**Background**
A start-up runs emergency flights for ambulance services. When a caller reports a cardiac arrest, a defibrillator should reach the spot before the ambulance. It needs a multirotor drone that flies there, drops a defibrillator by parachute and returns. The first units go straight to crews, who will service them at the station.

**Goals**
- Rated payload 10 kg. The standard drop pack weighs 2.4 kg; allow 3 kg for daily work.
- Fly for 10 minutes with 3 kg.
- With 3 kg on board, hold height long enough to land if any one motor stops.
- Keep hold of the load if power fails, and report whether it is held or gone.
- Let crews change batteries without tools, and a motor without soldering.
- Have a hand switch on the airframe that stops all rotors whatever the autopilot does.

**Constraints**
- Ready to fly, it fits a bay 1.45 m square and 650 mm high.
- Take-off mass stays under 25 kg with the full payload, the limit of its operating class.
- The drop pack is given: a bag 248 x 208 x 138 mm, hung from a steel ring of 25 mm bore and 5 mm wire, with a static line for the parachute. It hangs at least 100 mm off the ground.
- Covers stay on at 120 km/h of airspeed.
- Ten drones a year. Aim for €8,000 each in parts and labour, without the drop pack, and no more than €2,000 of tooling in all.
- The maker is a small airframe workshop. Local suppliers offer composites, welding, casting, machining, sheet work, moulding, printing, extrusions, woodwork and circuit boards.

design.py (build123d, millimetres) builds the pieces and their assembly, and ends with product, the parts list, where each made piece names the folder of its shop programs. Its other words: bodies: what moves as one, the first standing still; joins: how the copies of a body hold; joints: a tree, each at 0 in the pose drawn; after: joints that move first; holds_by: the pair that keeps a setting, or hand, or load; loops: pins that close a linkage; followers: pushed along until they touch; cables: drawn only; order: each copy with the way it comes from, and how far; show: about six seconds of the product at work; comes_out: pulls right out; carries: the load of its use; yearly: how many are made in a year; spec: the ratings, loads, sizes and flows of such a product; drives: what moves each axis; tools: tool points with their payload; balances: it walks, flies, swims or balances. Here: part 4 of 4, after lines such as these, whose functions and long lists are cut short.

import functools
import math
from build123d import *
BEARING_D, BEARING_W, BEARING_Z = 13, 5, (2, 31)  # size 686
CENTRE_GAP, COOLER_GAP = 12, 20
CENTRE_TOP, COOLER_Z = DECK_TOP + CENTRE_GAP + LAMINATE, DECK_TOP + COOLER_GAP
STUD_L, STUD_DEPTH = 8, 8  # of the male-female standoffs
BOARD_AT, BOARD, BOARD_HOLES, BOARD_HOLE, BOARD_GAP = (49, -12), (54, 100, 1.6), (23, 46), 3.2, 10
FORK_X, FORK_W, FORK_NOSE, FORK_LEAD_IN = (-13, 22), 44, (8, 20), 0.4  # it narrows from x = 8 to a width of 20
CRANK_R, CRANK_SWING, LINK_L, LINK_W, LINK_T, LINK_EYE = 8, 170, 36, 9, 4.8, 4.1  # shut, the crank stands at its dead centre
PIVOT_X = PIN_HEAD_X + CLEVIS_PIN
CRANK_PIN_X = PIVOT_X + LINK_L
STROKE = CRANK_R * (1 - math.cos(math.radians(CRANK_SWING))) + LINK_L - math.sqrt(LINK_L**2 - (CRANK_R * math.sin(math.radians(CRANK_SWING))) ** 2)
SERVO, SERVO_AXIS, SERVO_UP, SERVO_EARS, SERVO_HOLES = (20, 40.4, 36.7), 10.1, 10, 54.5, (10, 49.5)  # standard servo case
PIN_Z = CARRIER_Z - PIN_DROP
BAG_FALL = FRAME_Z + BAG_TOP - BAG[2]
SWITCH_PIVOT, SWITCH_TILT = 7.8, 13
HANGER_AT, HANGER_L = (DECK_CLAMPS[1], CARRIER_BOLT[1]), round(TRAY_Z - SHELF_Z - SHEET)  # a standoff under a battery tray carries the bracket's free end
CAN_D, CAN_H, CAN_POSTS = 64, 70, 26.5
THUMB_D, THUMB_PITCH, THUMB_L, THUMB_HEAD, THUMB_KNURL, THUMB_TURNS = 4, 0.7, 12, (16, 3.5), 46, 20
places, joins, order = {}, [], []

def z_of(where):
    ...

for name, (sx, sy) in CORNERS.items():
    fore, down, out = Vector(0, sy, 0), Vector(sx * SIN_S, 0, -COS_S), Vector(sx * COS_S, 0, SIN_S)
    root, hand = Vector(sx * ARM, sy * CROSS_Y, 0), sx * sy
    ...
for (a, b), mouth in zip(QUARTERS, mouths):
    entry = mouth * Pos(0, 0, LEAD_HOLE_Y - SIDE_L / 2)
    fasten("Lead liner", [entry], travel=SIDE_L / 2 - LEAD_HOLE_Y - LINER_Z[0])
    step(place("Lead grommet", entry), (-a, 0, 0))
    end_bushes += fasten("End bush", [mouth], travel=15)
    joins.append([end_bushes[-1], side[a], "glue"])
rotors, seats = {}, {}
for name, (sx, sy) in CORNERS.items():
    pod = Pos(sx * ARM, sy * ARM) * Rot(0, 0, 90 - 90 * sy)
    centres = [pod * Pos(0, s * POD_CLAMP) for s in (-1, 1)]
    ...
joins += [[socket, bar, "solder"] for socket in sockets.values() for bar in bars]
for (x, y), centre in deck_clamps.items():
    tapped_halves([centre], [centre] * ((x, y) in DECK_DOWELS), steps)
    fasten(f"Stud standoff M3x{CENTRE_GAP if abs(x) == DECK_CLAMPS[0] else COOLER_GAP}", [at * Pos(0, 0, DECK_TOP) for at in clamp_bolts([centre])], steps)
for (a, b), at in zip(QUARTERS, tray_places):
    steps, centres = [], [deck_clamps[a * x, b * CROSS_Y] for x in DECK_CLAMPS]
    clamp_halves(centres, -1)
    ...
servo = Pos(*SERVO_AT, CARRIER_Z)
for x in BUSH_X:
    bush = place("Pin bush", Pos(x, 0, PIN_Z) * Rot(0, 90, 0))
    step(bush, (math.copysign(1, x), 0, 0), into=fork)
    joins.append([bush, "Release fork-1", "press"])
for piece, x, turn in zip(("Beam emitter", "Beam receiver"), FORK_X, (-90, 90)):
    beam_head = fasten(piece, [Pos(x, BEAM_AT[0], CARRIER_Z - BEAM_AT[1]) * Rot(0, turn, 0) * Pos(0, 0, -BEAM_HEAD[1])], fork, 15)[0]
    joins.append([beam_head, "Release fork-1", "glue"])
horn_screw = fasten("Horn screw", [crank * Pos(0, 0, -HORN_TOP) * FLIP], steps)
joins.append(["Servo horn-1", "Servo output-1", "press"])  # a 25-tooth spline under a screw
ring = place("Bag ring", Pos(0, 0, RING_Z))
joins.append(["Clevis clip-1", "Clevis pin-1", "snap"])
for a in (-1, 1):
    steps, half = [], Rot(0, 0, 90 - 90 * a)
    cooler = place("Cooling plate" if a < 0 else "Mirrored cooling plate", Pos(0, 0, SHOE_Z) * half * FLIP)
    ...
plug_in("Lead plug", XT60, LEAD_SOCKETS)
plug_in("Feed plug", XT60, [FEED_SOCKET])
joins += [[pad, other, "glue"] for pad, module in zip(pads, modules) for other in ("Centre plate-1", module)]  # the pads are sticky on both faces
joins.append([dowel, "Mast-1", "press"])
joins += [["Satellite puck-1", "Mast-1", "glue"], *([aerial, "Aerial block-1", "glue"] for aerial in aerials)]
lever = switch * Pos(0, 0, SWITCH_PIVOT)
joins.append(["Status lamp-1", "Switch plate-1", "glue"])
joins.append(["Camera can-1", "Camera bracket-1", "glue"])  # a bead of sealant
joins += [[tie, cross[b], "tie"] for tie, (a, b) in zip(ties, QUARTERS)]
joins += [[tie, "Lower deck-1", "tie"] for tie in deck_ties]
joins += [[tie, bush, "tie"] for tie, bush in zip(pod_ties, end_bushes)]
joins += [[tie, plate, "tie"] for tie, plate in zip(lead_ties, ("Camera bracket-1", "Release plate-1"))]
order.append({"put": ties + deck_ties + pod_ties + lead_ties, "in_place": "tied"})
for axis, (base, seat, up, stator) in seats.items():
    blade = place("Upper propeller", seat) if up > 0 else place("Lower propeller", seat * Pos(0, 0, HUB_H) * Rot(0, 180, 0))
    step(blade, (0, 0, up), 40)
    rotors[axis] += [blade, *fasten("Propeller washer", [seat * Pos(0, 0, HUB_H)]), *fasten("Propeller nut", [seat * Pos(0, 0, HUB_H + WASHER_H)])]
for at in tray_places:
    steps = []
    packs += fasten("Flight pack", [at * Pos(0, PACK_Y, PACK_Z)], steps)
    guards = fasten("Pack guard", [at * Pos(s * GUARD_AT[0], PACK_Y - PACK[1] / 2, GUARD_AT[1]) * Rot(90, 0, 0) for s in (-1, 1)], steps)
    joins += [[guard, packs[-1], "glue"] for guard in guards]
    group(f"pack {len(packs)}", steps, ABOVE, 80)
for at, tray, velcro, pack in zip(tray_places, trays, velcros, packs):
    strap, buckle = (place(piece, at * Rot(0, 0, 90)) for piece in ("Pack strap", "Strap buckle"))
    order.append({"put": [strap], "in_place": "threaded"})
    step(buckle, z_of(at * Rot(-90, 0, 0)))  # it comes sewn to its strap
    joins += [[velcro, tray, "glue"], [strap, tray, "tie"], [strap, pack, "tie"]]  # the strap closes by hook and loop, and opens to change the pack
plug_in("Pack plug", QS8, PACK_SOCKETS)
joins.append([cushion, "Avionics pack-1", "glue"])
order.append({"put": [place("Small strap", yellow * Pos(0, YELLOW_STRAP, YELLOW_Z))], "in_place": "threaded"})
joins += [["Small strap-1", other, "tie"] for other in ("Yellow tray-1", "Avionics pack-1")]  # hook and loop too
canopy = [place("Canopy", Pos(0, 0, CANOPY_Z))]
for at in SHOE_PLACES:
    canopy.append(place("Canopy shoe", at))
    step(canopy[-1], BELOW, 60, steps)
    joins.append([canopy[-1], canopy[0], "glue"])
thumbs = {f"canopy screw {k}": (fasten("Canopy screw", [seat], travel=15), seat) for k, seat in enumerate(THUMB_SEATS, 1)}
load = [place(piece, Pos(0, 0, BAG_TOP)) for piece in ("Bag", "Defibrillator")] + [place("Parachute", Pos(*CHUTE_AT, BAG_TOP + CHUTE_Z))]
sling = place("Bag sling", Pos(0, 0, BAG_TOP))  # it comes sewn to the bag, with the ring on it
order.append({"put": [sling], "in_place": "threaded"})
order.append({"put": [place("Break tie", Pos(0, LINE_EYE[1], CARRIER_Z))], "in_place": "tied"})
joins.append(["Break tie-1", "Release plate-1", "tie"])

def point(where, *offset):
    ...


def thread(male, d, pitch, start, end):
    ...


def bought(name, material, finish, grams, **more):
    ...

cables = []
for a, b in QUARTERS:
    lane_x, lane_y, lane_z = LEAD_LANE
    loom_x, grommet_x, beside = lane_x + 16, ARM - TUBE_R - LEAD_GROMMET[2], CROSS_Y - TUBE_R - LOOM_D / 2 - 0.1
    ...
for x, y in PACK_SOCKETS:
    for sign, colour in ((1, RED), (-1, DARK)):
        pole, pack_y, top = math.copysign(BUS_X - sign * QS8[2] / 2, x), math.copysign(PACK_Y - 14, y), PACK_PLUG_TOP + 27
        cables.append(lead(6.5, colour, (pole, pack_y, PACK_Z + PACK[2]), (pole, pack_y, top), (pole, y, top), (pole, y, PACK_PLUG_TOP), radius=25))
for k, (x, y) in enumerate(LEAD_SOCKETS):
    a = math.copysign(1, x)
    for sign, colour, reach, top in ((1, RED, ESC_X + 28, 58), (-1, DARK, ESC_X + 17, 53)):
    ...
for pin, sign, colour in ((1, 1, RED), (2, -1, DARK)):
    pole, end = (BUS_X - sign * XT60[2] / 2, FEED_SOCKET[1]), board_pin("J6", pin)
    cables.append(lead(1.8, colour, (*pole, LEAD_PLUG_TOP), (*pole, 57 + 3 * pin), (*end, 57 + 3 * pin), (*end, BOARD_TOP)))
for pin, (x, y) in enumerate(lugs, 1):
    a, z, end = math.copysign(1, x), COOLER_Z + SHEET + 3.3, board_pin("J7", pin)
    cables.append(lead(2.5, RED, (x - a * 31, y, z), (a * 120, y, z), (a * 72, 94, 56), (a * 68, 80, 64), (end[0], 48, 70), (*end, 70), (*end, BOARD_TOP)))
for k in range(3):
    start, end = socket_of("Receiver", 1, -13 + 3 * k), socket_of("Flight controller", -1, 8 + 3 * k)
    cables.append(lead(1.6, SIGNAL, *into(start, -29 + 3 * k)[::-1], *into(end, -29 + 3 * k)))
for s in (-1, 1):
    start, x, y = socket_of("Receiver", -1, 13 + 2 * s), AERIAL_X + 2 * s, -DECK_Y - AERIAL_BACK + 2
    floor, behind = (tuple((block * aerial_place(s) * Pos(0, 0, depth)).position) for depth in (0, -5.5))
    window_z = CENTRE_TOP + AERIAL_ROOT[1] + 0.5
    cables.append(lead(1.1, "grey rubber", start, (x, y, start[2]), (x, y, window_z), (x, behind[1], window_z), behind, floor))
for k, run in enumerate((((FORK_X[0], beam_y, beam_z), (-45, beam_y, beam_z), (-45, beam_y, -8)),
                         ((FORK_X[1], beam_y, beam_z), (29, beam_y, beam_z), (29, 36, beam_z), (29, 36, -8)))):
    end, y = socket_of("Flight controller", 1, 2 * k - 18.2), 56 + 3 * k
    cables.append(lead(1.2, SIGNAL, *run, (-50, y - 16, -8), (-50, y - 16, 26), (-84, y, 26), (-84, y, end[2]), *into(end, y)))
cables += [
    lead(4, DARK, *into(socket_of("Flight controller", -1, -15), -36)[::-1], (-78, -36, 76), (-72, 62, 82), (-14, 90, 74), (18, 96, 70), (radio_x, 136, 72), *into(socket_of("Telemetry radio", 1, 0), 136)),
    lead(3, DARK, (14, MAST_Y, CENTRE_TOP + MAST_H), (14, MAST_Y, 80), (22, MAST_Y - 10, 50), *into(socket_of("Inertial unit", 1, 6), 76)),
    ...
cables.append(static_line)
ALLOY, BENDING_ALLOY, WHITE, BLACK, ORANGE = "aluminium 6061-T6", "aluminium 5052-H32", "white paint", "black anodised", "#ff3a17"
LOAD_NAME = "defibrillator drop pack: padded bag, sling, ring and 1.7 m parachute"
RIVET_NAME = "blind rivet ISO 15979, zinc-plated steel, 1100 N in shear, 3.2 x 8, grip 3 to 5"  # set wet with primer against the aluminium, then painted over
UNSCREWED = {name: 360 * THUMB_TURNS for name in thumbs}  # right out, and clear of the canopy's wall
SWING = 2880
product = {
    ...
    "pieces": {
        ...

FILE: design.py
        "Bag": bought(LOAD_NAME, "fabric over foam", "#1d1f22 fabric", 520), "Defibrillator": bought(LOAD_NAME, "plastic case", "red plastic", 1600),
        "Bag sling": bought(LOAD_NAME, "nylon webbing", "black fabric", 4, flexible=True), "Bag ring": bought(LOAD_NAME, "stainless steel", "stainless steel", 14.6),
        "Parachute": bought(LOAD_NAME, "ripstop nylon fabric", "#c8481c fabric", 240),
        "Rivet": bought(RIVET_NAME, "steel", WHITE, 0.72, set=True), "Long rivet": bought(RIVET_NAME, "steel", WHITE, 0.72, set=True),
        **{f"Screw M3x{length}": {"bought": f"ISO7380 M3x{length}", "finish": "stainless steel"} for length in (6, 8, 10, 12, 16)},
        **{f"Screw M3x{length}": {"bought": f"ISO4762 M3x{length}", "finish": "stainless steel"} for length in (25, 45)},
        "Nut M3": {"bought": "ISO10511 M3", "finish": "stainless steel"},
        **{f"Standoff M3x{length}": bought(f"hexagon standoff M3 x {length}, female-female, 5.5 across flats, aluminium", "aluminium", "aluminium", round(0.052 * length, 1), threads=[thread(False, 3, 0.5, (0, 0, 0), (0, 0, length))])
           for length in (BOARD_GAP, COOLER_GAP, CAN_H)},
        **{f"Stud standoff M3x{length}": bought(f"male-female hexagon standoff M3 x {length} + {STUD_L}, 5.5 across flats, stainless", "stainless steel", "stainless steel", round(0.21 * length, 1),
                                                threads=[thread(True, 3, 0.5, (0, 0, -0.75), (0, 0, -STUD_L)), thread(False, 3, 0.5, (0, 0, length), (0, 0, length - STUD_DEPTH))]) for length in (CENTRE_GAP, COOLER_GAP, HANGER_L)},
    },

    "bodies": {
        "frame": ["Cross tube-1"],
        **{f"{axis} rotor": parts for axis, parts in rotors.items()},
        "crank": ["Servo output-1", "Servo horn-1", *horn_screw, "Pivot screw-1"], "link": ["Release link-1"], "pin": ["Release pin-1", "Clevis pin-1", "Clevis clip-1"],
        "switch lever": ["Switch lever-1"], "canopy": canopy, "load": [*load, sling, ring],
        **{name: screw for name, (screw, seat) in thumbs.items()},
    },
    "joins": joins,
    "joints": [
        *({"name": axis, "type": "hinge", "on": "frame", "moves": f"{axis} rotor", "at": point(base, 0, 0, BEARING_Z[1]), "axis": [0, 0, up]} for axis, (base, seat, up, stator) in seats.items()),
        {"name": "release", "type": "hinge", "on": "frame", "moves": "crank", "at": point(servo, 0, 0, -SERVO_UP), "axis": [0, 0, 1], "range": [0, CRANK_SWING]},
        {"name": "link", "type": "hinge", "on": "crank", "moves": "link", "at": point(Pos(), CRANK_PIN_X, 0, PIN_Z), "axis": [0, 0, 1]},
        {"name": "pin", "type": "slide", "on": "frame", "moves": "pin", "at": point(Pos(), FORK_X[1] / 2, 0, PIN_Z), "axis": [1, 0, 0], "range": [0, round(STROKE, 2)]},
        {"name": "arm", "type": "hinge", "on": "frame", "moves": "switch lever", "at": point(lever, 0, 0, 0), "axis": [-1, 0, 0], "range": [0, 2 * SWITCH_TILT], "holds_by": ["Switch lever-1", "Switch body-1"]},
        {"name": "canopy", "type": "slide", "on": "frame", "moves": "canopy", "at": point(Pos(), 0, 0, COOLER_Z), "axis": [0, 0, 1], "range": [0, 450], "comes_out": True, "after": UNSCREWED, "holds_by": "hand"},
        *({"name": name, "type": "screw", "on": "frame", "moves": name, "at": point(seat, 0, 0, 0), "axis": [round(v, 5) for v in z_of(seat)], "pitch": THUMB_PITCH, "range": [0, UNSCREWED[name]], "comes_out": True}
          for name, (screw, seat) in thumbs.items()),
        {"name": "drop", "type": "slide", "on": "frame", "moves": "load", "at": point(Pos(), 0, 0, PIN_Z), "axis": [0, 0, -1], "range": [0, BAG_FALL], "comes_out": True},
    ],
    "followers": [{"joint": "drop", "between": [ring, "Release pin-1"], "toward": 1}],  # the ring hangs on the pin, and falls free when the pin is drawn
    "loops": [{"between": ["link", "pin"], "at": point(Pos(), PIVOT_X, 0, PIN_Z), "axis": [0, 0, 1]}],
    # A rotor gives 43 N at 7000 rpm and 1 N m, and a pair 1.5 times that. The motor gives 0.0212 N m an ampere: 0.9 at its rated 42 A, and 1.25 at 59 A and 7800 rpm, which is 320 N in all.
    # The drone weighs 13.3 kg. With its working load of 3 kg it hovers on 0.62 N m, full thrust is twice its weight, and with a motor out the partner's 54 N carry the corner's 40.
    # On the 8 mm crank the servo pulls the pin with 85 N or more at its rating. Under 10 kg the dry ring (friction 0.45) and the bushes (0.15) take 80 N at most.
    # The crank ends at and near its dead centres, so the servo can't drive the pin against a stop, and the pin can't drive the servo.
    "drives": [
        *({"joint": axis, "by": [stator, rotors[axis][1]], "rated": 0.9, "peak": 1.25, "speed": 46800} for axis, (base, seat, up, stator) in seats.items()),
        {"joint": "release", "by": ["Servo case-1", "Servo output-1"], "rated": 0.7, "peak": 2, "speed": 375},
    ],
    "tools": [{"on": "Release fork-1", "at": point(Pos(), 0, 0, PIN_Z), "payload_kg": 10}],
    "carries": [{"on": ["Release pin-1"], "newtons": 100}],
    "cables": cables,
    "order": order,
    "show": [
        {"move": UNSCREWED, "seconds": 0.5},
        {"move": {"canopy": 450}, "seconds": 1},
        {"move": {"canopy": 0}, "seconds": 0.8},
        {"move": dict.fromkeys(UNSCREWED, 0), "seconds": 0.5},
        {"move": {"arm": 2 * SWITCH_TILT}, "seconds": 0.4},
        {"move": {axis: SWING for axis in seats}, "seconds": 1.6},
        {"move": {"release": CRANK_SWING, **{axis: 1.5 * SWING for axis in seats}}, "seconds": 0.8, "steady": True},
        {"move": {axis: 2.25 * SWING for axis in seats}, "seconds": 1.2, "steady": True},
    ],
    # The release works for half a second, within the servo's rating.
    "spec": {"grams": 13900, "volts": 22.2, "watts": 3300, "run_hours": 0.17, "work": [{"drive": "release", "by": "motor", "out": "pin", "travel": 15, "newtons": 80, "rated": 700}]},
}
